We sell first-person-view racing quadcopters to club pilots, who fly by the picture in their goggles. We need a small, light four-rotor racer that they can repair cheaply between heats.

1. Volume is 4,000 a year. Factory cost should be at most 130 dollars, without battery pack, radio or goggles. Any frame part that pilots often break must sell as a spare for under 10 dollars.
2. Mass is at most 120 g without the pack.
3. Power comes from the pilots' own packs: four cells, 14.8 V (16.8 V full), 750 mAh, 80 g, XT30 plug. Packs are changed without tools.
4. Full thrust is at least five times the weight with the pack, and level speed 80 km/h. A heat lasts two minutes, with full throttle for up to 5 s at a time.
5. Propellers are the 3.5-inch class, 88.9 mm across. Other makers' motors and propellers must fit: four M2 holes on a 9 mm circle; 1.5 mm shaft, two M2 screws 5 mm apart.
6. Blades clear each other by 5 mm and everything fixed by 2 mm, also at full thrust.
7. It takes the usual camera, 14 mm wide with M2 side holes. Tilt is set by hand from 10 to 40 degrees and stays set. A flat surface pushed against the nose must touch the frame before the lens.
8. It takes a 30 mm video transmitter with M2 holes on a 25.5 mm square, and a 30 g action camera with a 4 mm tongue on an M2 cross screw.
9. Ready to fly, but without pack and action camera, it fits a case 220 x 220 x 80 mm inside.
10. It flies in dry weather, and survives a 2 m fall onto turf.
11. The motors stop if the radio link is lost.
12. We have machining, sheet cutting, pressing, moulding and circuit-board assembly, and suppliers for castings, rubber, springs, coatings, textiles and electronics.

## Design

**What the numbers ask**

At the limits the craft weighs 120 + 80 = 200 g, or 1.96 N. Five times that is 9.8 N, so each rotor must give 2.45 N. A disc 88.9 mm across has 62 cm² of area. The ideal power for 2.45 N is T^1.5/√(2ρA) = 3.83/0.123 = 31 W. A small motor at 12 A takes 14.8 × 12 = 178 W, so even a poor propeller should get there. I choose bought 1404 motors of 9 g and 3500 rpm/V. For the structure I take 5 N a motor, full thrust on a fresh pack with no current limit.

For 80 km/h, 22.2 m/s, a 50.8 mm pitch needs 26,200 rpm. The motor's unloaded speed is 3500 × 14.8 = 51,800 rpm. A one-inch pitch would need 52,500 rpm, so it's out. Three blades give more area in the fixed diameter than two.

**Room for four discs and a camera**

The case allows a motor diagonal of (220 − 88.9) × √2 = 185 mm. Blade clearance alone allows 133 mm, but there the front discs sweep through the camera's guards. At 150 mm the blades would still come within about 0.7 mm of those guards at full thrust, so I settle on 156 mm. Neighbouring motors stand 110 mm apart, which leaves 21 mm between tips, and the discs span 199 mm. Going wider lengthens the arms, which then bend more.

**One plate or bolted arms**

Separate arms are cheap spares, but each needs a clamped joint and more screws, and mass counts here. I make the four arms and the floor one routed plate, 3 mm thick, with arms 4.8 mm wide. On each side a bent brace joins the front arm to the rear one, against blows from ahead.

The stack screws pass through the arm roots. There the moment is 5 N × 60 mm = 300 N·mm. If the window's edge ran straight on along the arm, 2.6 mm of width would remain beside the hole, and the stress would be 300/(2.6 × 3²/6) = 77 MPa with no help from the brace. A gusset widens this to at least 4.3 mm, or 47 MPa on the same sum.

The spare's price decides the material. Carbon laminate is about six times as stiff and strong, but costs several times as much and shields the antennas. I take black phenolic laminate. The price is flex: I estimate that a motor lifts 3.8 mm at full thrust. Sheet of 4 mm would cut that to 3.8 × (3/4)³ = 1.6 mm, but adds a third to the largest piece. I hold it in reserve, as I do carbon, which can be cut to the same outline.

**The cage**

I put the flight processor, receiver, regulators and four speed controllers on one glass-epoxy board, 28.5 mm square plus an ear at each screw, and the transmitter above it on the same four M2 screws. A separate speed-controller board would add a grommet and a spacer, 6.6 + 3 = 9.6 mm, and bring the whole craft within 1 mm of the case's height. Silicone grommets keep vibration from the motion sensor. The stack screws end 22 mm above the floor, so 23 mm standoffs leave 1 mm under the lid. They are aluminium, 3.5 mm in diameter, because the camera's side passes 2.0 mm from the front pair's axes. The lid is 1.5 mm laminate, forked in front for the lens and behind for the antenna leads.

**Guarding a lens beside a propeller**

Two 2 mm laminate cheeks hold the camera. A soft cradle would take knocks better, but would let the picture shake. Each cheek has a tab in both plates, 0.02 mm tight along its length, and one M2 screw into the camera. These screws clamp the cheeks to the housing, and that friction holds the tilt.

The lens rim reaches 13.2 mm from the pivot. The line from each cheek's brow to its chin is 13.3 mm away, so with all at its drawn size a flat surface pushed against the nose meets the cheeks first, though barely. That line lies close to the blade tips, so I hollow the edge between brow and chin, which leaves over 4 mm at rest.

**Antennas and action camera**

An upright video antenna would end 84 mm above the ground, too high for the case. Leaned back to 41.5 degrees above the horizontal it ends at 70 mm, and it stands upright when the craft pitches forward in fast flight. Its mount also carries the control antenna. This mount and the action camera's are red TPU, which bends in a crash. Printing suits a few hundred; at 4,000 each I mould them, with 1.5 degrees of draft and flat undersides.

**Power**

The XT30 plug is the only switch. A 220 µF capacitor sits across it. Emptying the pack in two minutes averages 0.75 Ah × 30 = 22.5 A. The plug is sold for 30 A, but only for about 15 A continuously; full throttle would take 48 A in bursts, so the control board is to measure the pack's current and its firmware to hold this to 30 A. The motor leads are soldered to pads at the board's edge. The pack hangs under the floor on two rubber pads, in a hook-and-loop strap.

**Making it**

Plates and cheeks are drilled and routed from sheet, so each has one thickness, and windows have corners of 0.8 mm radius or more for a 1.5 mm cutter. The tabs are gauged to their slots, since routing alone won't hold 0.02 mm. Standoffs are turned, tapped and anodised. Propellers are moulded in polycarbonate, one tool for each hand; 16,000 a year and the spares carry the tools. The pads are die-cut. I buy motors, camera, transmitter, antennas, battery plug, capacitor, strap and fasteners.

**Order of assembly**

Pads, strap and motors go on the floor, then the stack screws and their nuts. The control board follows with its battery leads soldered on; these are tied down, and the motor leads are soldered to the board and taped to the arms. The camera, already between its cheeks, is pressed into the floor. Then come the transmitter, the standoffs, the lid with the action camera mount, the antenna mount and antennas, and last the propellers.

**Check against the brief**

- Cost and spare price: not costed. The whole craft, and the floor as a spare, must be priced before release. The laminate, the single control board and the moulded parts serve them.
- Mass: met. I allow 108 g and add up about 100 g, of which the motors are 36 g.
- Pack: met; plug and strap need no tools. Nothing fuses the circuit.
- Thrust, speed and heat length: to be tested. I estimate 4.3 N a rotor at 12 A. The blades are 13 to 18 % thick from 30 to 42.5 mm radius, so that they fill easily in moulding, which may cost an eighth more current. The motor leads are soldered to the board, because small plugs are sold for 3 A, would carry more even on average and could burn; changing a motor therefore takes an iron. The 30 A battery plug could burn too if it saw 48 A in bursts, so the firmware must hold the pack to 30 A. With the blades' extra eighth, that still leaves about 4.3 × (30/54)^(2/3) = 2.9 N a rotor. The battery plug's heat over two minutes is to be measured. Its average of 22.5 A is 1.5 times what it carries continuously, so unless that heat proves harmless, the firmware must also hold the average to 15 A, or the brief allow a larger plug.
- Motor and propeller faces: met, with four M2 holes on a 9 mm circle, a 1.5 mm shaft and propeller screws 5 mm apart. Motor screws enter 2.0 mm, propeller screws 2.3 mm.
- Blade clearance: 21 mm between tips, met. To fixed parts it is over 4 mm at rest and about 2.6 mm at full thrust by estimate: met. Arms 3 mm shorter would leave 2.0 mm at rest, but about 0.7 mm at full thrust, and carbon would bring that back only to about 1.8 mm. The longer arms are cheaper: each disc stands 3/√2 = 2.1 mm farther out sideways, and the extra bend takes back some 0.2 mm of that, which leaves 0.7 + 2.1 − 0.2 = 2.6 mm.
- Camera: the range is met, −31 to 96 degrees. The flat-surface test isn't shown: the drawing leaves 0.1 mm at its tightest, near 30 degrees, and the camera screws' play in their 2.2 mm holes, also 0.1 mm, can use that up. The cheeks' brow and chin must come forward, and the blade clearance be worked out again. Whether the tilt stays set is to be tested.
- Transmitter and action camera: met, with stack screws on a 25.5 mm square, and lugs 4 mm apart with 2.2 mm cross holes. The lid's corner screws clamp through soft TPU, so only their thread-lock patches keep them from turning.
- Case: met, 199 x 199 x 70 mm.
- Dry weather: met; nothing is sealed. The 2 m fall, 0.2 × 9.81 × 2 = 3.9 J, is to be tested. The arms are the doubt, as they bear about a sixth of the blow that carbon would. If they break, the floor must be cut from carbon and its spare priced anew.
- Lost link: to be tested, once the firmware is written.

The firmware is still to be written, and its current limit holds up the release: without it the battery plug could burn.

design.py (build123d, millimetres) builds the pieces and their assembly, and ends with product, the parts list, where each made piece names the folder of its shop programs. Its other words: bodies: what moves as one, the first standing still; joins: how the copies of a body hold; joints: a tree, each at 0 in the pose drawn; holds_by: the pair that keeps a setting, or hand, or load; flexible: thin and springy; stops: copies that meet at the end of a range; cables: drawn only; order: each copy with the way it comes from, and how far; show: about six seconds of the product at work; in_place: wound, tied or threaded where it sits; yearly: how many are made in a year; spec: the ratings, loads, sizes and flows of such a product.

FILE: design.py
"""3.5-inch FPV racing quadcopter. The nose points to -y."""
from math import acos, asin, atan2, cos, degrees, hypot, pi, radians, sin, tan

from build123d import *


M2, M2_PITCH, M2_CLEAR = 2, 0.4, 2.2
CAP_HEAD, NUT_H, LOCK_NUT_H, BUTTON_D, BUTTON_H = 2, 1.6, 2.2, 3.6, 1.2
INSIDE_R, RELIEF_R = 0.8, 0.55  # smallest inside corner of the routed plates, and the reliefs in their tab slots

# Frame
BASE_T, TOP_T, CHEEK_T = 3, 1.5, 2
STANDOFF_D, STANDOFF_L, STANDOFF_CHAMFER = 3.5, 23, 0.15
STANDOFF_THREAD, STANDOFF_BORE = 7, 8.5
BASE_Z = CAP_HEAD  # it stands on the heads of the motor screws
DECK_Z = BASE_Z + BASE_T
TOP_Z = DECK_Z + STANDOFF_L
ROOF_Z = TOP_Z + TOP_T
FRONT_POST, REAR_POST, MOUNT_BOLT = (9, -20.5), (10, 25), (10, -10)
ARM_L, ARM_W, ARM_ANGLES = 78, 4.8, (-45, 45, 135, 225)
BRACE_ROOT, BRACE_X, BRACE_W, BRACE_ANGLE = 48, 19.8, 3.2, 26
BODY_X, GUSSET_Y, GUSSET_TO = 13, 5, 24  # gussets carry each arm past its stack hole
# Outlines are right halves, corner by corner: x, y, radius
NOSE = [(4.7, -24, 1.5), (4.7, -34.5, 1), (11.2, -34.5, 1.5), (11.8, -15.2, 2)]
TAIL = [(14.2, 17.6, 4), (9.5, 16.8, 1.5), (14.5, 26, 3), (9, 30, 3), (6, 28, 3)]
MOTOR_PAD = [(-9.5, ARM_W / 2, 2), (-4.5, 7.4, 2.5), (0, 4.8, 4), (4.5, 7, 0.6)]  # about the motor, along its arm
BUMPER, BUMPER_R, BUMPER_HOLE, BUMPER_HOLE_D = 14.5, 2.5, 8.2, 2.6
SHAFT_HOLE_D = 4
TOP = [(4.8, -21.5, 1.5), (4.8, -30.2, 1), (11.4, -30.2, 1.5), (13.4, -7, 3), (7.3, -3, 4), (7.3, 3, 4), (13.6, 9, 2),
       (12.4, 28, 2.6), (7.8, 28, 1.5), (4.6, 11, INSIDE_R), (2, 13, 4)]
TOP_HOLE_Y, TOP_HOLE_D = 3.5, 7.2
SPARE_HOLES, SPARE_D = [(10, 10.5), (6, -5)], 2

# Camera cheeks, in y and z
CAMERA_W, CAMERA_H = 14, 16  # nano camera face: 14 wide, M2 side holes
PIVOT_Y, PIVOT_Z = -27.3, 17
CHEEK_X = CAMERA_W / 2 + CHEEK_T / 2
CHEEK_BACK, CHEEK_FOOT = -24.5, -33.5
# Brow and chin guard the lens. Between them the edge is hollowed, so that the blade tips stay over 2 away, also at full thrust
CHEEK_NOSE = [(-33.5, TOP_Z, 4), (-40.5, 24, 3), (-37.3, 17.5, 3), (-43.5, 12.5, 2), (-37.5, 10, 3)]
CHEEK_WINDOWS = [[(-36, 19.5), (-29, 19.5), (-29, 25), (-32, 25)], [(-36, 14.3), (-29, 14.3), (-29, 8), (-31.5, 8)]]
FOOT_TAB, HEAD_TAB, TAB_TIGHT = 5, 3, 0.02  # lengths from the back edge; their slots are so much shorter, a light press, gauged to 0.04 at most
TAB_PLAY = 0.1  # the slots are so much wider than the sheet, whose thickness isn't machined

# Camera
CAMERA_TILT, CAMERA_FRONT = 21, 2.5
CAMERA_BACK, CAMERA_THREAD = 8, 3.5  # the threads are brass inserts
LENS_L, LENS_D, LENS_HEAD, BARREL_D, GLASS_D, LENS_CHAMFER = 12.5, 9, 3, 7.5, 7, 0.4

DRAFT, MOUNT_T, MOUNT_SINK, SINK_D = 1.5, 3, 1, 4
FRONT_MOUNT = [(4.8, -21.7, 0.5), (4.8, -29.5, 1.5), (11.3, -29.5, 1.5), (13.2, -7.3, 2.5), (7.5, -7.3, 2), (6, -10.5, 1)]
LUG_GAP, LUG_T, LUG_Y, LUG_L, LUG_H, LUG_BRIDGE = 4, 4.2, -18, 7.4, 13.5, 6
LUG_HOLE = (-18.7, 10.3)  # y and height of the action camera's M2 pivot
LUG_CORE = (8, 3, 3.5)  # pocket under the lugs
REAR_MOUNT, REAR_T = [(1.5, 19.5, 0), (4, 22.6, 2), (13.3, 21.3, 3.1), (13.3, 28.4, 3.1), (6, 28.4, 0)], 2.5
SOCKET_Y, SOCKET_ANGLE, SOCKET_D, SOCKET_L = 19.5, 41.5, 6, 16
GRIP = 0.3  # the socket and the ears are closed rings, so much tighter than the antennas
SOCKET_SEAT, COAX_HOLE = 3, 3  # the stalk stands on a step in the socket, and its lead and U.FL plug pass straight on through
EAR_X, EAR_T, EAR_R = 6.2, 4.4, 2.7
DIPOLE_Y, DIPOLE_Z, DIPOLE_L, DIPOLE_D, DIPOLE_HUB_D = 32.7, 3.5, 54, 1.2, 3.5

# Video antenna, along the socket's axis
STALK_D, NECK_FROM, NECK_D, CAP_FROM, CAP_TO, CAP_D = 3.7, 36.5, 6, 41, 54.5, 12.6

# Motor 1404: four M2 holes on a 9 mm circle, 1.5 mm shaft, two M2 propeller holes 5 mm apart
MOTOR_H, MOTOR_PCD, MOTOR_FOOT, MOTOR_FOOT_D, SHAFT_D, PROP_HOLES = 11.4, 9, 2.5, 15.7, 1.5, 5
SHAFT_L = 4.5  # ends in the hub, below the screws' heads; their holes are tapped right through the seat
BELL_D, BELL_FROM, BELL_TO, SEAT_D, SEAT_H, SPOKES = 18.2, 3.6, 9.6, 7.5, 2.5, 10
STATOR_D, STATOR_H, TEETH, TUBE_D = 14, 4, 9, 5.6

# Propeller, 3.5 x 2 inch
PROP_D, PROP_PITCH, BLADES = 88.9, 50.8, 3
HUB_D, HUB_H, HUB_DRAFT, HUB_BORE, HUB_HOLE = 10, 4.7, 1, SHAFT_D, M2_CLEAR  # snug on the shaft, which centres it
HUB_CORE, HUB_CORE_AT, HUB_CORE_H = (3.6, 2), 2.7, 3.4  # two pockets in the underside
AEROFOIL = [(0, 0), (0.08, 0.75), (0.3, 1), (0.65, 0.97), (0.85, 0.92), (1, 0)]  # share of the chord, share of the thickness beyond the edge's
CAMBER, BLADE_EDGE = 0.05, 0.2
# radius, leading edge ahead of the blade's axis, its height, width in plan, thickness
BLADE = [(2.5, 2.6, 3.5, 5.2, 1.5), (6, 3.6, 3.9, 7, 1.5), (10, 4.3, 4.2, 8.3, 1.35), (15, 4.7, 4.3, 8.8, 1.2), (20, 4.8, 4.1, 8.7, 1.1),
         (30, 4.4, 3.4, 7.4, 1), (38, 3.6, 2.8, 5.9, 0.9), (42.5, 2.8, 2.5, 4.7, 0.85), (PROP_D / 2, 1.4, 2.2, 3.2, 0.7)]
ROOT_SLOPE = 0.07  # the twist eases off toward the hub: slope per mm of radius, at most
ROTOR_TURNS = (13, 150, 235, 21)

# Stack: M2 screws on a 25.5 mm square
STACK, BOARD_W, BOARD_T, BOARD_EAR, BOARD_HOLE = 25.5, 28.5, 1.2, 6, 3
GROMMET_D, GROMMET_H, SPACER_D, SPACER_L = 4.5, 6.6, 4, 3  # the grommets are 7 long until the lock nuts squeeze them
GROMMET_Z = (DECK_Z + NUT_H, DECK_Z + NUT_H + GROMMET_H + SPACER_L)
BOARD_Z, VTX_Z = (z + (GROMMET_H - BOARD_T) / 2 for z in GROMMET_Z)
BOARD_TOP, VTX_TOP = BOARD_Z + BOARD_T, VTX_Z + BOARD_T
VTX_W = 30
SOLDER_X, SOLDER_Y, SOLDER_PITCH = 13.2, 4.8, 2.2  # pads for the motor leads, on top at the board's edge
BATTERY_PADS = [(-8, 12.4), (8, 12.4)]  # plus and minus
HARNESS_X, HARNESS_Y = (4.2, 5.6, 7, 8.4), -13
AERIAL_AT, AERIAL_H = (-5.45, 6.05), 2.5  # U.FL socket of the control antenna, and its height with the plug
BOOT_Y, BOOT_HOLE = -13, 3  # the boot button is pressed with a pin, through the pad and the base plate

# Wiring and battery seat
WRAP_FROM, WRAP_TO, WRAP_T, LEAD_D, LEAD_TWIST = 33.5, 47.5, 0.3, 1, 16
XT30_AT, XT30_TURN, XT30_SIZE, XT30_PINS = (-13.5, 76, 3.5), 22, (10.2, 10.7, 5.2), 5  # the lead trails below the blades, on the pack's side
CUP_L, CUP_D, BATTERY_LEAD_D = 3, 2, 2.3
CAN_D, CAN_L, CAN_GAP, CAN_Z, CAN_PITCH, LEG_D = 6.3, 8, 5, 3.6, 2.5, 0.6  # the capacitor lies on the leads, behind the cups
SLEEVE_T, SLEEVE_LAP, SLEEVE_L = 0.4, 4, 12  # over the plug's tail, and back from it
TIE_Y, TIE_W, TIE_T, TIE_HEAD, TIE_X = 23, 2.5, 1, (3.6, 4.7, 5), 2.4  # a cable tie takes the pull on the battery leads
PAD_SIZE, PAD_R, PAD_PLACES = (21, 11, BASE_Z), 2, (BOOT_Y, -BOOT_Y)  # two pads keep the pack off the button heads
STRAP_W, STRAP_T, STRAP_X = 10, 1, 10

STACK_HOLES = [(x * STACK / 2, y * STACK / 2) for x in (1, -1) for y in (1, -1)]


def both(*points):
    """Each point and its mirror image on the left side."""
    return [(side * x, y) for x, y in points for side in (1, -1)]


def on_arm(angle, along, across):
    a = radians(angle)
    return along * cos(a) - across * sin(a), along * sin(a) + across * cos(a)


def at(place, *point):
    return tuple((place * Pos(*point)).position)


def outline(corners):
    """A face from its corners (x, y, radius)."""
    with BuildSketch(mode=Mode.PRIVATE) as shape:
        Polygon(*[c[:2] for c in corners], align=None)
        for x, y, radius in corners:
            if radius:
                fillet(shape.vertices().sort_by_distance((x, y, 0))[0], radius)
    face = shape.face()
    return face if face.normal_at().Z > 0 else -face


def symmetric(half):
    return outline(half + [(-x, y, r) for x, y, r in reversed(half)])


def relieved_slot(length):
    """The slot that a cheek's tab is pressed into; its ends are flat, and its flanks are relieved for the cutter."""
    with BuildSketch(mode=Mode.PRIVATE) as slot:
        Rectangle(CHEEK_T + TAB_PLAY, length - TAB_TIGHT)
        with GridLocations(CHEEK_T + TAB_PLAY, length - TAB_TIGHT - 2 * RELIEF_R, 2, 2):
            Circle(RELIEF_R)
    return slot.sketch


MOTORS = [on_arm(a, ARM_L, 0) for a in ARM_ANGLES]
MOTOR_HOLES = [(x + dx, y + dy) for x, y in MOTORS for dx, dy in (on_arm(a, MOTOR_PCD / 2, 0) for a in range(0, 360, 90))]
POSTS = both(FRONT_POST, REAR_POST)


def make_base_plate():
    pad = [(u, -v, r) for u, v, r in MOTOR_PAD] + [(BUMPER, 0, BUMPER_R)] + MOTOR_PAD[::-1]
    front, rear = ([(*on_arm(a, ARM_L + u, v), r) for u, v, r in pad] for a in ARM_ANGLES[:2])
    root_x, root_y = on_arm(45, BRACE_ROOT, -ARM_W / 2)
    brace = [(root_x, -root_y, 1.5), (BRACE_X, 0, 2), (root_x, root_y, 1.5)]
    edge, knee = root_x - root_y, BRACE_X - BRACE_W / cos(radians(BRACE_ANGLE))
    tip = (knee - edge) / (1 - tan(radians(BRACE_ANGLE)))
    half = [(tip + edge, tip, INSIDE_R), (*on_arm(45, GUSSET_TO, -ARM_W / 2), 8), (BODY_X, GUSSET_Y, 5)]
    window = [(x, -y, r) for x, y, r in reversed(half)] + [(knee, 0, 2)] + half
    with BuildPart() as plate:
        with BuildSketch():
            add(symmetric(NOSE + front + brace + rear + TAIL))
            with PolarLocations(0, 2):
                add(outline(window), mode=Mode.SUBTRACT)
            with Locations(both((CHEEK_X, CHEEK_BACK - FOOT_TAB / 2))):
                add(relieved_slot(FOOT_TAB), mode=Mode.SUBTRACT)
            with Locations(both((STRAP_X, 0))):
                SlotOverall(STRAP_W + 2, 2, rotation=90, mode=Mode.SUBTRACT)
            with Locations(both((TIE_X + TIE_HEAD[0] / 2, TIE_Y))):  # the tie's head sinks in, under the USB cable's plug
                RectangleRounded(TIE_HEAD[0], TIE_HEAD[1] + 2 * INSIDE_R, INSIDE_R, mode=Mode.SUBTRACT)
        extrude(amount=BASE_T)
        with Locations(POSTS + STACK_HOLES + MOTOR_HOLES):
            Hole(M2_CLEAR / 2)
        with Locations(MOTORS):
            Hole(SHAFT_HOLE_D / 2)
        with PolarLocations(ARM_L + BUMPER_HOLE, 4, 45):
            Hole(BUMPER_HOLE_D / 2)
        with Locations((0, BOOT_Y)):
            Hole(BOOT_HOLE / 2)
    return plate.part


def make_top_plate():
    with BuildPart() as plate:
        with BuildSketch():
            add(symmetric(TOP))
            with Locations(both((CHEEK_X, CHEEK_BACK - HEAD_TAB / 2))):
                add(relieved_slot(HEAD_TAB), mode=Mode.SUBTRACT)
        extrude(amount=TOP_T)
        with Locations(POSTS + both(MOUNT_BOLT)):
            Hole(M2_CLEAR / 2)
        with Locations(both(*SPARE_HOLES)):
            Hole(SPARE_D / 2)
        with Locations((0, TOP_HOLE_Y)):
            Hole(TOP_HOLE_D / 2)
    return plate.part


def make_cheek():
    """Lies flat: its x and y are the product's y and z."""
    body = [(CHEEK_FOOT, DECK_Z, 1), (CHEEK_BACK, DECK_Z, 0), (CHEEK_BACK, TOP_Z, 0)] + CHEEK_NOSE
    with BuildPart() as cheek:
        with BuildSketch():
            add(outline(body))
            for length, root, high in (FOOT_TAB, DECK_Z, -BASE_T), (HEAD_TAB, TOP_Z, TOP_T):
                with Locations((CHEEK_BACK - length / 2, root + high / 2)):
                    Rectangle(length, abs(high))
                with Locations((CHEEK_BACK - length - INSIDE_R, root)):
                    Circle(INSIDE_R, mode=Mode.SUBTRACT)  # lets the shoulder seat
            for window in CHEEK_WINDOWS:
                add(outline([(*corner, 1) for corner in window]), mode=Mode.SUBTRACT)
        extrude(amount=CHEEK_T)
        with Locations((PIVOT_Y, PIVOT_Z)):
            Hole(M2_CLEAR / 2)
    return cheek.part


def make_standoff():
    with BuildPart() as post:
        Cylinder(STANDOFF_D / 2, STANDOFF_L)
        chamfer(post.edges().filter_by(GeomType.CIRCLE), STANDOFF_CHAMFER)
        with Locations(post.faces().filter_by(Plane.XY)):
            Hole(M2 / 2, STANDOFF_THREAD)
            Hole((M2 - M2_PITCH) / 2, STANDOFF_BORE)
    return post.part


def make_front_mount():
    with BuildPart() as lugs:
        with BuildSketch():
            with Locations((0, LUG_Y)):
                Rectangle(LUG_GAP + 2 * LUG_T, LUG_L)
        extrude(amount=LUG_H, taper=DRAFT)
        crown = lugs.edges().group_by(Axis.Z)[-1].filter_by(Axis.X).sort_by(Axis.Y)
        fillet(crown[0], 3.5)
        fillet(lugs.edges().group_by(Axis.Z)[-1].sort_by(Axis.Y)[-1], 1.5)
        with BuildSketch(Plane.XY.offset(LUG_BRIDGE)):
            with Locations((0, LUG_Y)):
                Rectangle(LUG_GAP, 2 * LUG_L)
        extrude(amount=LUG_H, taper=-DRAFT, mode=Mode.SUBTRACT)
        with Locations(Plane.YZ * Pos(*LUG_HOLE)):
            Hole(M2_CLEAR / 2)
    with BuildPart() as mount:
        extrude(symmetric(FRONT_MOUNT), MOUNT_T)
        draft(mount.faces().filter_by(Plane.XY, reverse=True), Plane.XY, DRAFT)
        fillet(mount.edges().group_by(Axis.Z)[-1], 0.4)
        add(lugs.part)
        with BuildSketch():
            with Locations((0, LUG_Y)):
                RectangleRounded(*LUG_CORE[:2], 1)
        extrude(amount=LUG_CORE[2], taper=DRAFT, mode=Mode.SUBTRACT)
        with Locations([(x, y, MOUNT_T) for x, y in both(FRONT_POST, MOUNT_BOLT)]):
            CounterBoreHole(M2_CLEAR / 2, SINK_D / 2, MOUNT_SINK)
    return mount.part


SOCKET = Pos(0, SOCKET_Y) * Rot(SOCKET_ANGLE - 90, 0, 0)  # z along the video antenna
UP = (Align.CENTER, Align.CENTER, Align.MIN)


def make_antenna_mount():
    root, back, lean = REAR_POST[1], REAR_MOUNT[-1][1], tan(radians(DRAFT))
    end, crest = DIPOLE_Y + EAR_R, DIPOLE_Z + EAR_R
    with BuildPart() as ear:
        with BuildSketch():
            with Locations((0, (root + end) / 2)):
                Rectangle(EAR_T, end - root)
        extrude(amount=crest, taper=DRAFT)
        with BuildSketch(Plane.YZ):
            add(outline([(root, 0, 0), (end, 0, 0), (end - crest * lean, crest, EAR_R), (DIPOLE_Y - 1.5, crest, EAR_R), (root, REAR_T - 1, 0)]))
            with Locations((DIPOLE_Y, DIPOLE_Z)):
                Circle((DIPOLE_D - GRIP) / 2, mode=Mode.SUBTRACT)
        extrude(amount=EAR_T, both=True, mode=Mode.INTERSECT)
    with BuildPart() as socket:
        with BuildSketch(Plane.XZ):
            r = SOCKET_D / 2
            add(outline([(0, -r, 0), (r, -r, r - 0.5), (r, SOCKET_L, 0.3), (0, SOCKET_L, 0)]))
        revolve(axis=Axis.Z)
    with BuildPart() as mount:
        extrude(symmetric(REAR_MOUNT), REAR_T, taper=DRAFT)
        fillet(mount.edges().group_by(Axis.Z)[-1], 0.4)
        with Locations(both((EAR_X, 0))):
            add(ear.part)
        with Locations(SOCKET):
            add(socket.part)
        with BuildSketch(Plane.YZ):  # buttress under the socket
            high = (back - SOCKET_Y) * tan(radians(SOCKET_ANGLE))
            Polygon((SOCKET_Y, 0), (back, 0), (back - high * lean, high - 0.3), align=None)
        extrude(amount=SOCKET_D / 2 - 0.05, both=True)
        split(bisect_by=Plane.XY)
        with Locations(SOCKET * Pos(0, 0, SOCKET_SEAT)):
            Cylinder((STALK_D - GRIP) / 2, SOCKET_L, align=UP, mode=Mode.SUBTRACT)
            Cylinder(COAX_HOLE / 2, SOCKET_L, mode=Mode.SUBTRACT)
        with Locations([(x, y, REAR_T) for x, y in both(REAR_POST)]):
            CounterBoreHole(M2_CLEAR / 2, SINK_D / 2, MOUNT_SINK)
    return mount.part


def blade_stations(hand):
    """For each radius: the plane across the blade, its mean line from the leading edge, and half its thickness there. hand 1 turns anticlockwise."""
    for r, lead, high, width, thick in BLADE:
        slope = min(PROP_PITCH / (2 * pi * r), 0.2 + ROOT_SLOPE * r, 0.56)
        mean = [Vector(hand * (t * width - lead), high + t * width * (4 * CAMBER * (1 - t) - slope)) for t, _ in AEROFOIL]
        yield Plane.XZ.offset(-r), mean, [Vector(0, BLADE_EDGE + full * (thick - BLADE_EDGE)) / 2 for _, full in AEROFOIL]


def make_propeller(hand):
    with BuildPart() as blade:
        for plane, mean, halves in blade_stations(hand):
            with BuildSketch(plane):
                with BuildLine():
                    back, belly = [Spline([point + side * half for point, half in zip(mean, halves)]) for side in (1, -1)]
                    Line(back @ 0, belly @ 0)
                    Line(back @ 1, belly @ 1)
                make_face()
        loft()
    with BuildPart() as propeller:
        with BuildSketch():
            Circle(HUB_D / 2)
        extrude(amount=HUB_H, taper=HUB_DRAFT)
        with PolarLocations(0, BLADES):
            add(blade.part)
        Hole(HUB_BORE / 2)
        with GridLocations(PROP_HOLES, 0, 2, 1):
            Hole(HUB_HOLE / 2)
        with BuildSketch():
            with GridLocations(0, 2 * HUB_CORE_AT, 1, 2):
                SlotOverall(*HUB_CORE)
        extrude(amount=HUB_CORE_H, taper=HUB_DRAFT, mode=Mode.SUBTRACT)
    return propeller.part


def make_control_board():
    with BuildPart() as board:
        with BuildSketch() as shape:
            Rectangle(BOARD_W, BOARD_W)
            with Locations(STACK_HOLES):
                Circle(BOARD_EAR / 2)
            fillet(shape.vertices().filter_by(lambda v: abs(max(abs(v.X), abs(v.Y)) - BOARD_W / 2) < 0.01), 1)
        extrude(amount=BOARD_T)
        with Locations(STACK_HOLES):
            Hole(BOARD_HOLE / 2)
    return board.part


def make_battery_pad():
    with BuildPart() as pad:
        with BuildSketch():
            RectangleRounded(*PAD_SIZE[:2], PAD_R)
        extrude(amount=PAD_SIZE[2])
        Hole(BOOT_HOLE / 2)
    return pad.part


# Bought parts

def make_motor_base():
    with BuildPart() as base:
        with BuildSketch():
            with PolarLocations(0, 2, angular_range=180):
                SlotOverall(MOTOR_FOOT_D, 4)
            Circle(TUBE_D / 2 + 1)
        extrude(amount=MOTOR_FOOT)
        Cylinder(TUBE_D / 2, MOTOR_H - SEAT_H - 0.5, align=UP)
        Hole(M2 / 2 + 0.05)
        with PolarLocations(MOTOR_PCD / 2, 4):
            Hole(M2 / 2)
    return base.part


def make_motor_stator():
    with BuildPart() as stator:
        with Locations((0, 0, BELL_FROM + STATOR_H / 2)):
            Cylinder(STATOR_D / 2, STATOR_H)
            Cylinder(STATOR_D / 2 - 0.8, STATOR_H + 1.2)
            with PolarLocations(STATOR_D / 2, TEETH):
                Box(STATOR_D / 2, 0.9, MOTOR_H, mode=Mode.SUBTRACT)
        Hole(TUBE_D / 2)
    return stator.part

def make_motor_bell():
    bore = STATOR_D / 2 + 0.2
    with BuildPart() as spoke:
        with BuildSketch(Plane.XZ):
            Polygon((SEAT_D / 2 - 0.3, BELL_TO), (bore + 1.2, BELL_TO - 0.6), (bore + 1.2, BELL_TO), (SEAT_D / 2 - 0.3, BELL_TO + 1), align=None)
        extrude(amount=0.4, both=True)
    with BuildPart() as bell:
        with BuildSketch(Plane.XZ):
            Polygon((bore, BELL_FROM), (BELL_D / 2, BELL_FROM), (BELL_D / 2, BELL_TO - 0.3), (BELL_D / 2 - 0.3, BELL_TO),
                    (bore + 1, BELL_TO), (bore + 1, BELL_TO - 1), (bore, BELL_TO - 1), align=None)
        revolve(axis=Axis.Z)
        with PolarLocations(0, SPOKES):
            add(spoke.part)
        with Locations((0, 0, MOTOR_H - SEAT_H)):
            Cylinder(SEAT_D / 2, SEAT_H, align=UP)
        with Locations((0, 0, 0.5)):
            Cylinder(M2 / 2, MOTOR_H - 1, align=UP)
            Cylinder(SHAFT_D / 2, MOTOR_H + SHAFT_L - 0.5, align=UP)
        with Locations([(x, 0, MOTOR_H) for x in (PROP_HOLES / 2, -PROP_HOLES / 2)]):
            Hole(M2 / 2, SEAT_H)
    return bell.part

def make_camera():
    """About its pivot, looking along -y."""
    with BuildPart() as camera:
        with Locations((0, (CAMERA_BACK - CAMERA_FRONT) / 2)):
            Box(CAMERA_W, CAMERA_FRONT + CAMERA_BACK, CAMERA_H)
        with BuildSketch(*[Plane.XZ.offset(-y) for y in (2, 5)]):  # seams between housing, sensor board and cover
            Rectangle(CAMERA_W, CAMERA_H)
            Rectangle(CAMERA_W - 1, CAMERA_H - 1, mode=Mode.SUBTRACT)
        extrude(amount=-1, mode=Mode.SUBTRACT)
        with Locations(Plane.XZ):
            Cylinder(BARREL_D / 2, LENS_L, align=UP)
            Cylinder(LENS_D / 2, CAMERA_FRONT + 2, align=UP)  # lock ring
        with Locations(Plane.XZ.offset(LENS_L - LENS_HEAD)):
            Cylinder(LENS_D / 2, LENS_HEAD, align=UP)
        chamfer(camera.edges().group_by(Axis.Y)[0], LENS_CHAMFER)
        with Locations(Plane.XZ.offset(LENS_L)):
            Hole(GLASS_D / 2, 1)
        with Locations(Plane.YZ.offset(CAMERA_W / 2), Plane.ZY.offset(CAMERA_W / 2)):
            Hole(M2 / 2, CAMERA_THREAD)
    return camera.part


def make_camera_lens():
    with BuildPart() as lens:
        with BuildSketch():
            with BuildLine():
                rim = Polyline((0, -LENS_L - 0.4), (0, 1 - LENS_L), (GLASS_D / 2, 1 - LENS_L), (GLASS_D / 2, 0.5 - LENS_L))
                TangentArc(rim @ 0, rim @ 1, tangent=(1, 0))
            make_face()
        revolve(axis=Axis.Y)
    return lens.part


def make_transmitter():
    with BuildPart() as unit:
        with BuildSketch():
            RectangleRounded(VTX_W, VTX_W, (VTX_W - STACK) / 2)
        extrude(amount=BOARD_T)
        with Locations(STACK_HOLES):
            Hole(BOARD_HOLE / 2)
        with Locations((-1, 2, BOARD_T)):
            Box(14, 14, 1.6, align=UP)  # screening can
        with Locations((0, 0, -1.2)):
            Box(18, 18, 1.2, align=UP)
        with Locations([(x, y, BOARD_T) for x, y in both((10.5, -3), (10.5, -7)) + [(-11, 2), (-11, 7), (8, 3), (8, 7)]]):
            Box(2, 2.5, 0.9, align=UP)
    return unit.part


def make_transmitter_socket():
    with BuildPart() as socket:
        Box(4.2, 9, 3, align=UP)
        with Locations((1.5, 0, 1.5)):
            Box(3, 7.6, 1.8, mode=Mode.SUBTRACT)
    return socket.part


def make_video_antenna():
    with BuildPart() as antenna:
        with Locations((0, 0, CAP_FROM)):
            Cylinder(CAP_D / 2, CAP_TO - CAP_FROM, align=UP)
        fillet(antenna.edges().filter_by(GeomType.CIRCLE), 1.5)
        with Locations((0, 0, NECK_FROM)):
            Cylinder(NECK_D / 2, CAP_FROM - NECK_FROM, align=UP)
        with Locations((0, 0, SOCKET_SEAT)):
            Cylinder(STALK_D / 2, NECK_FROM, align=UP)
    return antenna.part


def make_dipole():
    with BuildPart() as dipole:
        Cylinder(DIPOLE_D / 2, DIPOLE_L, rotation=(0, 90, 0))
        Cylinder(DIPOLE_HUB_D / 2, 2 * EAR_X - EAR_T - 0.4, rotation=(0, 90, 0))
    return dipole.part


def make_battery_plug():
    """XT30, male; the mouth points along y, the solder cups back from y = 0."""
    w, length, h = XT30_SIZE
    with BuildPart() as plug:
        with BuildSketch(Plane.XZ):
            key = outline([(-w / 2, -h / 2, 0.6), (w / 2, -h / 2, 2), (w / 2, h / 2, 2), (-w / 2, h / 2, 0.6)])  # the round side is minus
            add(key)
        extrude(amount=-length)
        with BuildSketch(Plane.XZ.offset(-length)):
            add(key)
            offset(amount=-0.5)
        extrude(amount=7, mode=Mode.SUBTRACT)
        with Locations([Plane.ZX * Pos(0, x, -CUP_L) for x in (XT30_PINS / 2, -XT30_PINS / 2)]):
            Cylinder(CUP_D / 2, CUP_L + length - 1, align=UP)
    return plug.part


def make_capacitor():
    """In the plug's coordinates: its two legs are splayed down onto the solder cups."""
    with BuildPart() as can:
        with Locations(Plane.XZ.offset(CAN_GAP) * Pos(0, CAN_Z)):
            Cylinder(CAN_D / 2, CAN_L, align=UP)
        fillet(can.edges().filter_by(GeomType.CIRCLE), 0.5)
        for side in 1, -1:
            root, cup = Vector(side * CAN_PITCH / 2, -CAN_GAP, CAN_Z), Vector(side * XT30_PINS / 2, -CUP_L / 2, CUP_D / 2)
            with BuildLine() as leg:
                Spline(root, cup, tangents=[(0, 1, 0), (0, 0, -1)])
            with BuildSketch(Plane(root, z_dir=(0, 1, 0))):
                Circle(LEG_D / 2)
            sweep(path=leg.wire())
    return can.part


def make_plug_sleeve():
    """Shrunk over the plug's tail, both joints and the capacitor; its lining melts and fills the room between them."""
    w, _, h = XT30_SIZE
    crown, waist = CAN_Z + CAN_D / 2 + SLEEVE_T, (XT30_PINS + BATTERY_LEAD_D) / 2 + SLEEVE_T
    tail = (w / 2 + SLEEVE_T, h / 2 + SLEEVE_T, h / 2 + SLEEVE_T, 0.9, 0.9)
    can = (waist, BATTERY_LEAD_D / 2 + SLEEVE_T, crown, 1.5, 3.6)
    with BuildPart() as sleeve:
        for y, (half, low, high, keel, top) in (SLEEVE_LAP, tail), (-SLEEVE_T, tail), (SLEEVE_T - CAN_GAP, can), (-SLEEVE_L, can):
            with BuildSketch(Plane.XZ.offset(-y)):
                add(symmetric([(half, -low, keel), (half, high, top)]))
        loft(ruled=True)
        add([make_battery_plug(), make_capacitor()], mode=Mode.SUBTRACT)
        with Locations([Plane.XZ * Pos(x, 0, CUP_L) for x in (XT30_PINS / 2, -XT30_PINS / 2)]):
            Cylinder(BATTERY_LEAD_D / 2, SLEEVE_L, align=UP, mode=Mode.SUBTRACT)
    return sleeve.part


def xt30_way(*direction):
    return at(Rot(XT30.orientation), *direction)


def make_battery_lead(side, pad):
    """From its pad under the control board, along the deck through the cable tie, and aft under the capacitor to a solder cup."""
    cup, x, z = side * XT30_PINS / 2, side * TIE_X / 2, DECK_Z + BATTERY_LEAD_D / 2
    before, after, sleeve = (x, TIE_Y - TIE_W, z), (x, TIE_Y + 3 * TIE_W, z), at(XT30, cup, -CAN_GAP - CAN_L, 0)
    with BuildPart() as lead:
        with BuildLine() as path:
            Bezier((*pad, BOARD_Z), (*pad, z), (x, before[1] - 4, z), before)
            Line(before, after)
            Spline(after, sleeve, tangents=[(0, 1, 0), xt30_way(0, 1, 0)])
            Line(sleeve, at(XT30, cup, -CUP_L, 0))
        with BuildSketch(Plane((*pad, BOARD_Z))):
            Circle(BATTERY_LEAD_D / 2)
        sweep(path=path.wire())
    return lead.part


def make_cable_tie():
    high = BASE_T + BATTERY_LEAD_D
    with BuildPart() as tie:
        with BuildSketch(Plane.XZ):
            with Locations((0, high / 2)):
                RectangleRounded(2 * (TIE_X + TIE_T), high + 2 * TIE_T, TIE_T)
                Rectangle(2 * TIE_X, high, mode=Mode.SUBTRACT)
        extrude(amount=TIE_W / 2, both=True)
        with Locations((TIE_X + TIE_HEAD[0] / 2, 0, high + TIE_T - TIE_HEAD[2])):
            Box(*TIE_HEAD, align=UP)
    return tie.part


def make_wrap(side):
    """Tape round arm, brace and motor leads; x runs along the arm, the brace lies toward side."""
    with BuildPart() as wrap:
        for out, mode in (WRAP_T, Mode.ADD), (0, Mode.SUBTRACT):
            for along in WRAP_FROM, WRAP_TO:
                half, hump = ARM_W / 2 + out, DECK_Z + 2.3 * LEAD_D + out
                wide = half + (BRACE_ROOT - along) * tan(radians(45 - BRACE_ANGLE)) + 0.05
                corners = [(-half, BASE_Z - out), (wide, BASE_Z - out), (wide, DECK_Z + out), (1.2, hump), (-1.2, hump), (-half, DECK_Z + out)]
                with BuildSketch(Plane.YZ.offset(along)):
                    add(outline([(side * y, z, out) for y, z in corners]))
            loft(ruled=True, mode=mode)
    return wrap.part


def make_strap():
    with BuildPart() as strap:
        with BuildSketch(Plane.XZ):
            with Locations((0, BASE_T / 2)):
                RectangleRounded(2 * STRAP_X + STRAP_T, BASE_T + 2 * STRAP_T, STRAP_T)
                Rectangle(2 * STRAP_X - STRAP_T, BASE_T, mode=Mode.SUBTRACT)
        extrude(amount=STRAP_W / 2, both=True)
    return strap.part


def make_grommet():
    with BuildPart() as grommet:
        Cylinder(GROMMET_D / 2, GROMMET_H, align=UP)
        fillet(grommet.edges().filter_by(GeomType.CIRCLE), 0.5)
        with BuildSketch(Plane.XY.offset(GROMMET_H / 2)):
            Circle(GROMMET_D)
            Circle(BOARD_HOLE / 2, mode=Mode.SUBTRACT)
        extrude(amount=BOARD_T / 2, both=True, mode=Mode.SUBTRACT)
        Hole(M2_CLEAR / 2)
    return grommet.part


def make_spacer():
    with BuildPart() as spacer:
        Cylinder(SPACER_D / 2, SPACER_L, align=UP)
        Hole(M2_CLEAR / 2)
    return spacer.part


def make_nut(lock=False):
    with BuildPart() as nut:
        with BuildSketch():
            RegularPolygon(2, 6, major_radius=False)
        extrude(amount=NUT_H)
        if lock:
            Cylinder(1.9, LOCK_NUT_H, align=UP)
        Hole(M2 / 2)
    return nut.part


def make_screw(length, button=False):
    d, high, key = (BUTTON_D, BUTTON_H, 1.3) if button else (3.8, CAP_HEAD, 1.5)
    with BuildPart() as screw:
        Cylinder(d / 2, high, align=UP)
        fillet(screw.edges().sort_by(Axis.Z)[-1], 0.95 if button else 0.2)
        with BuildSketch(Plane.XY.offset(high)):
            RegularPolygon(key / 2, 6, major_radius=False)
        extrude(amount=-0.55 * high, mode=Mode.SUBTRACT)
        Cylinder(M2 / 2, length, align=UP, rotation=(180, 0, 0))
    return screw.part


DOWN = Rot(180, 0, 0)
ROTORS = [Pos(x, y, DECK_Z) * Rot(0, 0, turn) for (x, y), turn in zip(MOTORS, ROTOR_TURNS)]
CAMERA = Pos(0, PIVOT_Y, PIVOT_Z) * Rot(-CAMERA_TILT, 0, 0)
XT30 = Pos(XT30_AT) * Rot(0, 0, XT30_TURN)
LEAD_PADS = [Pos(x * SOLDER_X, y * SOLDER_Y, BOARD_TOP) * Rot(0, 0, 90 - 90 * x) for x, y in ((1, -1), (1, 1), (-1, 1), (-1, -1))]

if __name__ == "__main__":
    cheek, standoff, nut, grommet, spacer = make_cheek(), make_standoff(), make_nut(), make_grommet(), make_spacer()
    motor_base, stator, bell = make_motor_base(), make_motor_stator(), make_motor_bell()
    ccw, cw, wrap_a, wrap_b = make_propeller(1), make_propeller(-1), make_wrap(1), make_wrap(-1)
    cap5, cap7, lock_nut, pad = make_screw(5), make_screw(7), make_nut(lock=True), make_battery_pad()
    button5, button8, button25 = (make_screw(length, button=True) for length in (5, 8, 25))
    front_seat, rear_seat = ROOF_Z + MOUNT_T - MOUNT_SINK, ROOF_Z + REAR_T - MOUNT_SINK
    assembly = Compound(children=[
        Pos(0, 0, BASE_Z) * make_base_plate(),  # Base plate-1
        Pos(0, 0, TOP_Z) * make_top_plate(),  # Top plate-1
        *[Plane.YZ.offset(x - CHEEK_T / 2).location * cheek for x in (CHEEK_X, -CHEEK_X)],  # Cheek
        *[Pos(x, y, DECK_Z + STANDOFF_L / 2) * standoff for x, y in POSTS],  # Standoff
        *[Pos(x, y, BASE_Z) * DOWN * button8 for x, y in POSTS],  # Frame screw
        Pos(0, 0, ROOF_Z) * make_front_mount(),  # Action camera mount-1
        Pos(0, 0, ROOF_Z) * make_antenna_mount(),  # Antenna mount-1
        *[Pos(x, y, z) * button8 for (x, y), z in zip(POSTS, (front_seat, front_seat, rear_seat, rear_seat))],  # Top screw
        *[Pos(x, y, front_seat) * button8 for x, y in both(MOUNT_BOLT)],  # Mount screw
        *[Pos(x, y, TOP_Z) * DOWN * lock_nut for x, y in both(MOUNT_BOLT)],  # Mount nut
        *[Pos(x, y, DECK_Z) * motor_base for x, y in MOTORS],  # Motor base
        *[Pos(x, y, DECK_Z) * stator for x, y in MOTORS],  # Motor stator
        *[rotor * bell for rotor in ROTORS],  # Motor bell
        *[Pos(x, y, BASE_Z) * DOWN * cap5 for x, y in MOTOR_HOLES],  # Motor screw
        *[rotor * Pos(0, 0, MOTOR_H) * ccw for rotor in ROTORS[0::2]],  # Propeller CCW
        *[rotor * Pos(0, 0, MOTOR_H) * cw for rotor in ROTORS[1::2]],  # Propeller CW
        *[rotor * Pos(x * PROP_HOLES / 2, 0, MOTOR_H + HUB_H) * cap7 for rotor in ROTORS for x in (1, -1)],  # Propeller screw
        *[Rot(0, 0, a) * wrap_a for a in ARM_ANGLES[0::2]],  # Wire wrap A
        *[Rot(0, 0, a) * wrap_b for a in ARM_ANGLES[1::2]],  # Wire wrap B
        *[Pos(x, y, BASE_Z) * DOWN * button25 for x, y in STACK_HOLES],  # Stack screw
        *[Pos(x, y, DECK_Z) * nut for x, y in STACK_HOLES],  # Base nut
        *[Pos(x, y, z) * grommet for z in GROMMET_Z for x, y in STACK_HOLES],  # Grommet
        *[Pos(x, y, GROMMET_Z[0] + GROMMET_H) * spacer for x, y in STACK_HOLES],  # Spacer
        *[Pos(x, y, GROMMET_Z[1] + GROMMET_H) * lock_nut for x, y in STACK_HOLES],  # Stack nut
        Pos(0, 0, BOARD_Z) * make_control_board(),  # Control board-1
        Pos(0, 0, VTX_Z) * make_transmitter(),  # Video transmitter-1
        Pos(12.5, 5.8, VTX_Z + BOARD_T) * make_transmitter_socket(),  # Video transmitter socket-1
        CAMERA * make_camera(),  # Camera-1
        CAMERA * make_camera_lens(),  # Camera lens-1
        *[Pos(x * (CAMERA_W / 2 + CHEEK_T), PIVOT_Y, PIVOT_Z) * Rot(0, 90 * x, 0) * button5 for x in (1, -1)],  # Camera screw
        Pos(0, 0, ROOF_Z) * SOCKET * make_video_antenna(),  # Video antenna-1
        Pos(0, DIPOLE_Y, ROOF_Z + DIPOLE_Z) * make_dipole(),  # Control antenna-1
        XT30 * make_battery_plug(),  # Battery plug-1
        XT30 * make_capacitor(),  # Capacitor-1
        XT30 * make_plug_sleeve(),  # Plug sleeve-1
        make_battery_lead(-1, BATTERY_PADS[0]),  # Plus lead-1
        make_battery_lead(1, BATTERY_PADS[1]),  # Minus lead-1
        Pos(0, TIE_Y, BASE_Z) * make_cable_tie(),  # Cable tie-1
        *[Pos(0, y) * pad for y in PAD_PLACES],  # Battery pad
        Pos(0, 0, BASE_Z) * make_strap(),  # Battery strap-1
    ])


def copies(name, count):
    return [f"{name}-{k + 1}" for k in range(count)]


def thread(start, end, male=False):
    return {"male": male, "d": M2, "pitch": M2_PITCH, "from": start, "to": end}


def steel_screw(head, length, kind=", with nylon thread-lock patch"):
    return {"bought": f"{head} screw M2 x {length}{kind}", "material": "stainless steel", "finish": "stainless steel", "grams": 0.08 + length / 50,
            "threads": [thread([0, 0, 0], [0, 0, -length], True)]}


def cable(d, colour, points, first="frame"):
    """A lead from a point of the first body through points of the frame."""
    ways = [Vector(b) - Vector(a) for a, b in zip(points[:1] + points, points[1:] + points[-1:])]
    return {"d": d, "finish": f"{colour} plastic", "through": [["frame" if k else first, list(p), list(w.normalized())] for k, (p, w) in enumerate(zip(points, ways))]}


def motor_lead(motor, k):
    """One of three twisted leads, from the stator along the arm and over the control board's edge to its pad."""
    angle, place = ARM_ANGLES[motor], LEAD_PADS[motor]
    turns = [(along, 2 * pi * (along / LEAD_TWIST + k / 3)) for along in range(ARM_L - 10, 27, -4)]
    twist = [(*on_arm(angle, along, 0.6 * LEAD_D * cos(t)), DECK_Z + LEAD_D * (1.15 + 0.6 * sin(t))) for along, t in turns]
    end = [at(place, out, (k - 1) * SOLDER_PITCH, up) for out, up in ((5, -2.5), (2.5, 1), (0, 0))]
    return cable(LEAD_D, "black", [(*on_arm(angle, ARM_L - 6, k - 1), DECK_Z + BELL_FROM - 0.7), *twist, *end])


CABLES = [
    *[motor_lead(motor, k) for motor in range(4) for k in range(3)],
    *[cable(0.9, colour, [(x, HARNESS_Y, BOARD_TOP), (11, -16, BOARD_TOP + 4 - k), (16, -13, BOARD_TOP + 4.5 - k), (16.3, 2 * k - 6, VTX_Z - 1 - k / 3), (14, 2 * k - 3.5, VTX_Z)])
      for k, (colour, x) in enumerate(zip(("white", "yellow", "black", "red"), HARNESS_X[::-1]))],
    cable(1.5, "black", [at(CAMERA, 0, CAMERA_BACK, 0), (-1, -14, 14), (-6, -6, 15.5), (-2, 2, 15.5), (3, -4, 16), (0, -11, VTX_Z)], "camera"),
    cable(1.1, "black", [at(Pos(0, 0, ROOF_Z) * SOCKET, 0, 0, SOCKET_SEAT), (0, SOCKET_Y, ROOF_Z), (0, 16, VTX_TOP + 5), (0, 14, VTX_TOP)]),
    cable(1, "black", [(0, DIPOLE_Y, ROOF_Z + DIPOLE_Z - DIPOLE_HUB_D / 2), (-2, 31, TOP_Z), (-6, 24, TOP_Z - 4), (-6, 15, BOARD_TOP + 6), (*AERIAL_AT, BOARD_TOP + AERIAL_H)]),
]

# The camera tilts down until the housing's rear corner meets the top plate, and up until the lens meets the end of its fork
CORNER, CORNER_ANGLE = hypot(CAMERA_BACK, CAMERA_H / 2), degrees(atan2(CAMERA_H / 2, CAMERA_BACK))
TILT_DOWN = CORNER_ANGLE - degrees(asin((TOP_Z - PIVOT_Z) / CORNER)) - CAMERA_TILT
LENS_RIM = (LENS_D / 2, LENS_L - LENS_CHAMFER)
TILT_UP = degrees(acos((PIVOT_Y - TOP[0][1]) / hypot(*LENS_RIM)) - atan2(*LENS_RIM)) - CAMERA_TILT

ROTOR_NAMES = ("front right rotor", "rear right rotor", "rear left rotor", "front left rotor")
PROPELLERS = ("Propeller CCW-1", "Propeller CW-1", "Propeller CCW-2", "Propeller CW-2")
WRAPS = copies("Wire wrap A", 2) + copies("Wire wrap B", 2)
GROMMETS, BATTERY_LEADS = copies("Grommet", 8), ["Plus lead-1", "Minus lead-1"]
ABOVE, BELOW = {"from": [0, 0, 1], "travel": 40}, {"from": [0, 0, -1], "travel": 30}


def spin(turns):
    return {name: 360 * turns * (-1) ** k for k, name in enumerate(ROTOR_NAMES)}


CARBON = {"material": "phenolic laminate", "finish": "#26272a plastic"}
RED = {"material": "TPU", "finish": "#f0261e plastic"}
SMOKE = {"material": "PC", "finish": "#55585c clear"}
MOTOR = "brushless outrunner motor 1404, 3500 KV, shaft 1.5"
NANO = "nano FPV camera 14 mm, digital"
VTX = "digital video transmitter 5.8 GHz, 25 to 200 mW, 5 V, 25.5 mm holes"
WIRE = {"bought": "insulated stranded wire 18 AWG", "material": "copper", "grams": 0.8}
TAPE = {"bought": "cloth tape 14 mm", "material": "fabric", "finish": "black fabric", "grams": 0.1, "flexible": True}

product = {
    "name": "3.5-inch FPV racing quadcopter",
    "yearly": 4000,
    "pieces": {
        "Base plate": {"folder": "base_plate", **CARBON},
        "Top plate": {"folder": "top_plate", **CARBON},
        "Cheek": {"folder": "cheek", **CARBON},
        "Standoff": {"folder": "standoff", "material": "aluminium 6061-T6", "finish": "black anodised",
                     "threads": [thread([0, 0, z * STANDOFF_L / 2], [0, 0, z * (STANDOFF_L / 2 - STANDOFF_THREAD)]) for z in (1, -1)]},
        "Action camera mount": {"folder": "front_mount", **RED},
        "Antenna mount": {"folder": "antenna_mount", **RED},
        "Propeller CCW": {"folder": "propeller_ccw", **SMOKE},
        "Propeller CW": {"folder": "propeller_cw", **SMOKE},
        "Control board": {"folder": "control_board", "material": "FR4", "finish": "black"},
        "Battery pad": {"folder": "battery_pad", "material": "rubber", "finish": "black rubber"},
        "Motor base": {"bought": MOTOR, "material": "aluminium 7075", "finish": "black anodised", "grams": 1.2,
                       "threads": [thread([*on_arm(a, MOTOR_PCD / 2, 0), 0], [*on_arm(a, MOTOR_PCD / 2, 0), MOTOR_FOOT]) for a in range(0, 360, 90)]},
        "Motor stator": {"bought": MOTOR, "material": "copper on silicon steel", "finish": "copper", "grams": 3.8},

        "Motor bell": {"bought": MOTOR, "material": "aluminium and steel", "finish": "#2c2e32 paint", "grams": 4,
                       "threads": [thread([x * PROP_HOLES / 2, 0, MOTOR_H], [x * PROP_HOLES / 2, 0, MOTOR_H - SEAT_H]) for x in (1, -1)]},
        "Camera": {"bought": NANO, "material": "ABS", "finish": "black plastic", "grams": 3.5,
                   "threads": [thread([x * CAMERA_W / 2, 0, 0], [x * (CAMERA_W / 2 - CAMERA_THREAD), 0, 0]) for x in (1, -1)]},
        "Camera lens": {"bought": NANO, "material": "glass", "finish": "#1c2630 plastic", "grams": 0.2},
        "Video transmitter": {"bought": VTX, "material": "FR4", "finish": "#24282a plastic", "grams": 6},
        "Video transmitter socket": {"bought": VTX, "material": "PA6", "finish": "#eee8d8 plastic", "grams": 0.2},
        "Video antenna": {"bought": "5.8 GHz circularly polarised antenna, U.FL", "material": "ABS", "finish": "#303236 plastic", "grams": 2.5},
        "Control antenna": {"bought": "2.4 GHz T dipole antenna with U.FL lead", "material": "PVC", "finish": "black plastic", "grams": 0.6, "flexible": True},

        # The four-cell pack is the pilot's and is left out. Racing packs have no fuse, and the plug is the only switch
        "Battery plug": {"bought": "XT30 plug, male, 30 A", "material": "PA6", "finish": "#f6c828 plastic", "grams": 1},
        "Capacitor": {"bought": "polymer electrolytic capacitor 220 uF 25 V", "material": "aluminium", "finish": "aluminium", "grams": 0.5},
        "Plug sleeve": {"bought": "heat-shrink tube 12/4, clear, adhesive-lined", "material": "polyolefin", "finish": "clear", "grams": 0.3, "flexible": True},
        "Plus lead": {**WIRE, "finish": "red plastic"},
        "Minus lead": {**WIRE, "finish": "black plastic"},
        "Wire wrap A": TAPE,
        "Wire wrap B": TAPE,
        "Cable tie": {"bought": "cable tie 2.5 x 100, nylon, 80 N", "material": "pa66", "finish": "black plastic", "grams": 0.1, "flexible": True},
        "Battery strap": {"bought": "hook-and-loop strap 10 x 200 with buckle", "material": "fabric", "finish": "black fabric", "grams": 1, "flexible": True},
        "Grommet": {"bought": "M2 anti-vibration grommet 4.5 x 7", "material": "silicone", "finish": "black rubber", "grams": 0.1},
        "Spacer": {"bought": "round spacer M2 x 3, bore 2.2, outside 4, nylon", "material": "PA6", "finish": "black plastic", "grams": 0.03},
        "Stack nut": {"bought": "ISO10511 M2", "finish": "blackened steel"},
        "Base nut": {"bought": "ISO4032 M2", "finish": "blackened steel"},
        "Mount nut": {"bought": "ISO10511 M2"},
        "Stack screw": {**steel_screw("button head", 25, ", fully threaded"), "finish": "blackened steel"},
        "Frame screw": steel_screw("button head", 8),
        "Motor screw": steel_screw("socket cap", 5),
        "Propeller screw": steel_screw("socket cap", 7),
        "Top screw": steel_screw("button head", 8),  # they bear on the soft mounts, so only their patches lock them
        "Mount screw": steel_screw("button head", 8, ""),
        "Camera screw": steel_screw("button head", 5),
    },
    "bodies": {
        "frame": ["Base plate-1"],
        "camera": ["Camera-1", "Camera lens-1", *copies("Camera screw", 2)],
        **{name: [f"Motor bell-{k + 1}", PROPELLERS[k], *copies("Propeller screw", 8)[2 * k:2 * k + 2]] for k, name in enumerate(ROTOR_NAMES)},
    },
    "joins": [
        *[[pad, "Base plate-1", "glue"] for pad in copies("Battery pad", 2)],
        ["Battery strap-1", "Base plate-1", "tie"],  # threaded through two slots and closed on its own hooks
        *[["Cable tie-1", held, "tie"] for held in ("Base plate-1", *BATTERY_LEADS)],
        *[[wrap, "Base plate-1", "tie"] for wrap in WRAPS],
        ["Capacitor-1", "Battery plug-1", "solder"],
        *[[lead, end, "solder"] for lead in BATTERY_LEADS for end in ("Battery plug-1", "Control board-1")],
        ["Plug sleeve-1", "Battery plug-1", "glue"],
        *[[antenna, "Antenna mount-1", "press"] for antenna in ("Video antenna-1", "Control antenna-1")],
        *[[cheek, plate, "press"] for cheek in copies("Cheek", 2) for plate in ("Base plate-1", "Top plate-1")],
    ],
    "joints": [
        *[{"name": name, "type": "hinge", "on": "frame", "moves": name, "at": [x, y, DECK_Z], "axis": [0, 0, 1]} for name, (x, y) in zip(ROTOR_NAMES, MOTORS)],
        {"name": "camera tilt", "type": "hinge", "on": "frame", "moves": "camera", "at": [0, PIVOT_Y, PIVOT_Z], "axis": [-1, 0, 0],
         "range": [TILT_DOWN, TILT_UP], "holds_by": ["Camera screw-1", "Cheek-1"]},
    ],
    "stops": [{"joint": "camera tilt", "at": TILT_DOWN, "between": ["Camera-1", "Top plate-1"]},
              {"joint": "camera tilt", "at": TILT_UP, "between": ["Camera-1", "Top plate-1"]}],
    "cables": CABLES,  # each is plugged or soldered before the next board or plate covers its end
    "order": [
        {"put": ["Base plate-1"]},
        {"put": copies("Battery pad", 2), **BELOW},
        {"put": ["Battery strap-1"], "in_place": "threaded"},
        *[{"put": [f"Motor {part}-{k}" for part in ("base", "stator", "bell")], **ABOVE} for k in range(1, 5)],
        {"put": copies("Motor screw", 16), **BELOW},
        {"put": copies("Stack screw", 4), **BELOW},
        {"put": copies("Base nut", 4), **ABOVE},
        {"group": "pigtail", "steps": [{"put": ["Battery plug-1"]}, *[{"put": [lead], **BELOW} for lead in BATTERY_LEADS], {"put": ["Capacitor-1"], **ABOVE},
                                       {"put": ["Plug sleeve-1"], "in_place": "threaded"}]},  # slid on wide, then shrunk
        {"group": "controller", "steps": [{"put": ["Control board-1"]}, {"put": GROMMETS[:4], **ABOVE},
                                          {"put": ["@pigtail"], **BELOW}]},
        {"put": ["@controller"], **ABOVE},
        {"put": ["Cable tie-1"], "in_place": "tied"},
        {"put": WRAPS, "in_place": "wound"},
        {"group": "nose", "steps": [{"put": ["Camera-1", "Camera lens-1"]},
                                    *[{"put": [f"{piece}-{k}"], "from": [x, 0, 0], "travel": 15} for piece in ("Cheek", "Camera screw") for k, x in ((1, 1), (2, -1))]]},
        {"put": ["@nose"], **ABOVE},
        {"put": copies("Spacer", 4), **ABOVE},
        {"group": "transmitter", "steps": [{"put": ["Video transmitter-1", "Video transmitter socket-1"]}, {"put": GROMMETS[4:], **ABOVE}]},
        {"put": ["@transmitter"], **ABOVE},
        {"put": copies("Stack nut", 4), **ABOVE},
        {"put": copies("Standoff", 4), **ABOVE},
        {"put": copies("Frame screw", 4), **BELOW},
        {"group": "lid", "steps": [{"put": ["Top plate-1"]}, {"put": ["Action camera mount-1"], **ABOVE},
                                   {"put": copies("Mount screw", 2), **ABOVE}, {"put": copies("Mount nut", 2), **BELOW}]},
        {"put": ["@lid"], **ABOVE},
        {"group": "tail", "steps": [{"put": ["Antenna mount-1"]},
                                    {"put": ["Video antenna-1"], "from": [0, cos(radians(SOCKET_ANGLE)), sin(radians(SOCKET_ANGLE))], "travel": 20}]},
        {"put": ["@tail"], **ABOVE},
        {"put": ["Control antenna-1"], "in_place": "threaded"},  # it has hung on its lead; its soft whips are drawn through the ears in turn
        {"put": copies("Top screw", 4), **ABOVE},
        *[{"put": [propeller], "path": [[0, 0, 6], [x / 2, y / 2, 0]]} for propeller, (x, y) in zip(PROPELLERS, MOTORS)],
        {"put": copies("Propeller screw", 8), **ABOVE},
    ],
    "show": [{"move": {"camera tilt": -20}, "seconds": 0.7}, {"move": {"camera tilt": 25}, "seconds": 0.9},
             {"move": spin(1), "seconds": 1.4}, {"move": spin(8), "seconds": 3, "steady": True}],
    # The mass is the most allowed, without the pack; the loads are full thrust on a fresh pack with no current limit
    "spec": {"grams": 108, "volts": 14.8, "mates": [["Base plate-1", "holes 25.5"]],
             "loads": [{"on": f"Motor base-{k}", "newtons": 5, "way": [0, 0, 1]} for k in range(1, 5)]},
}
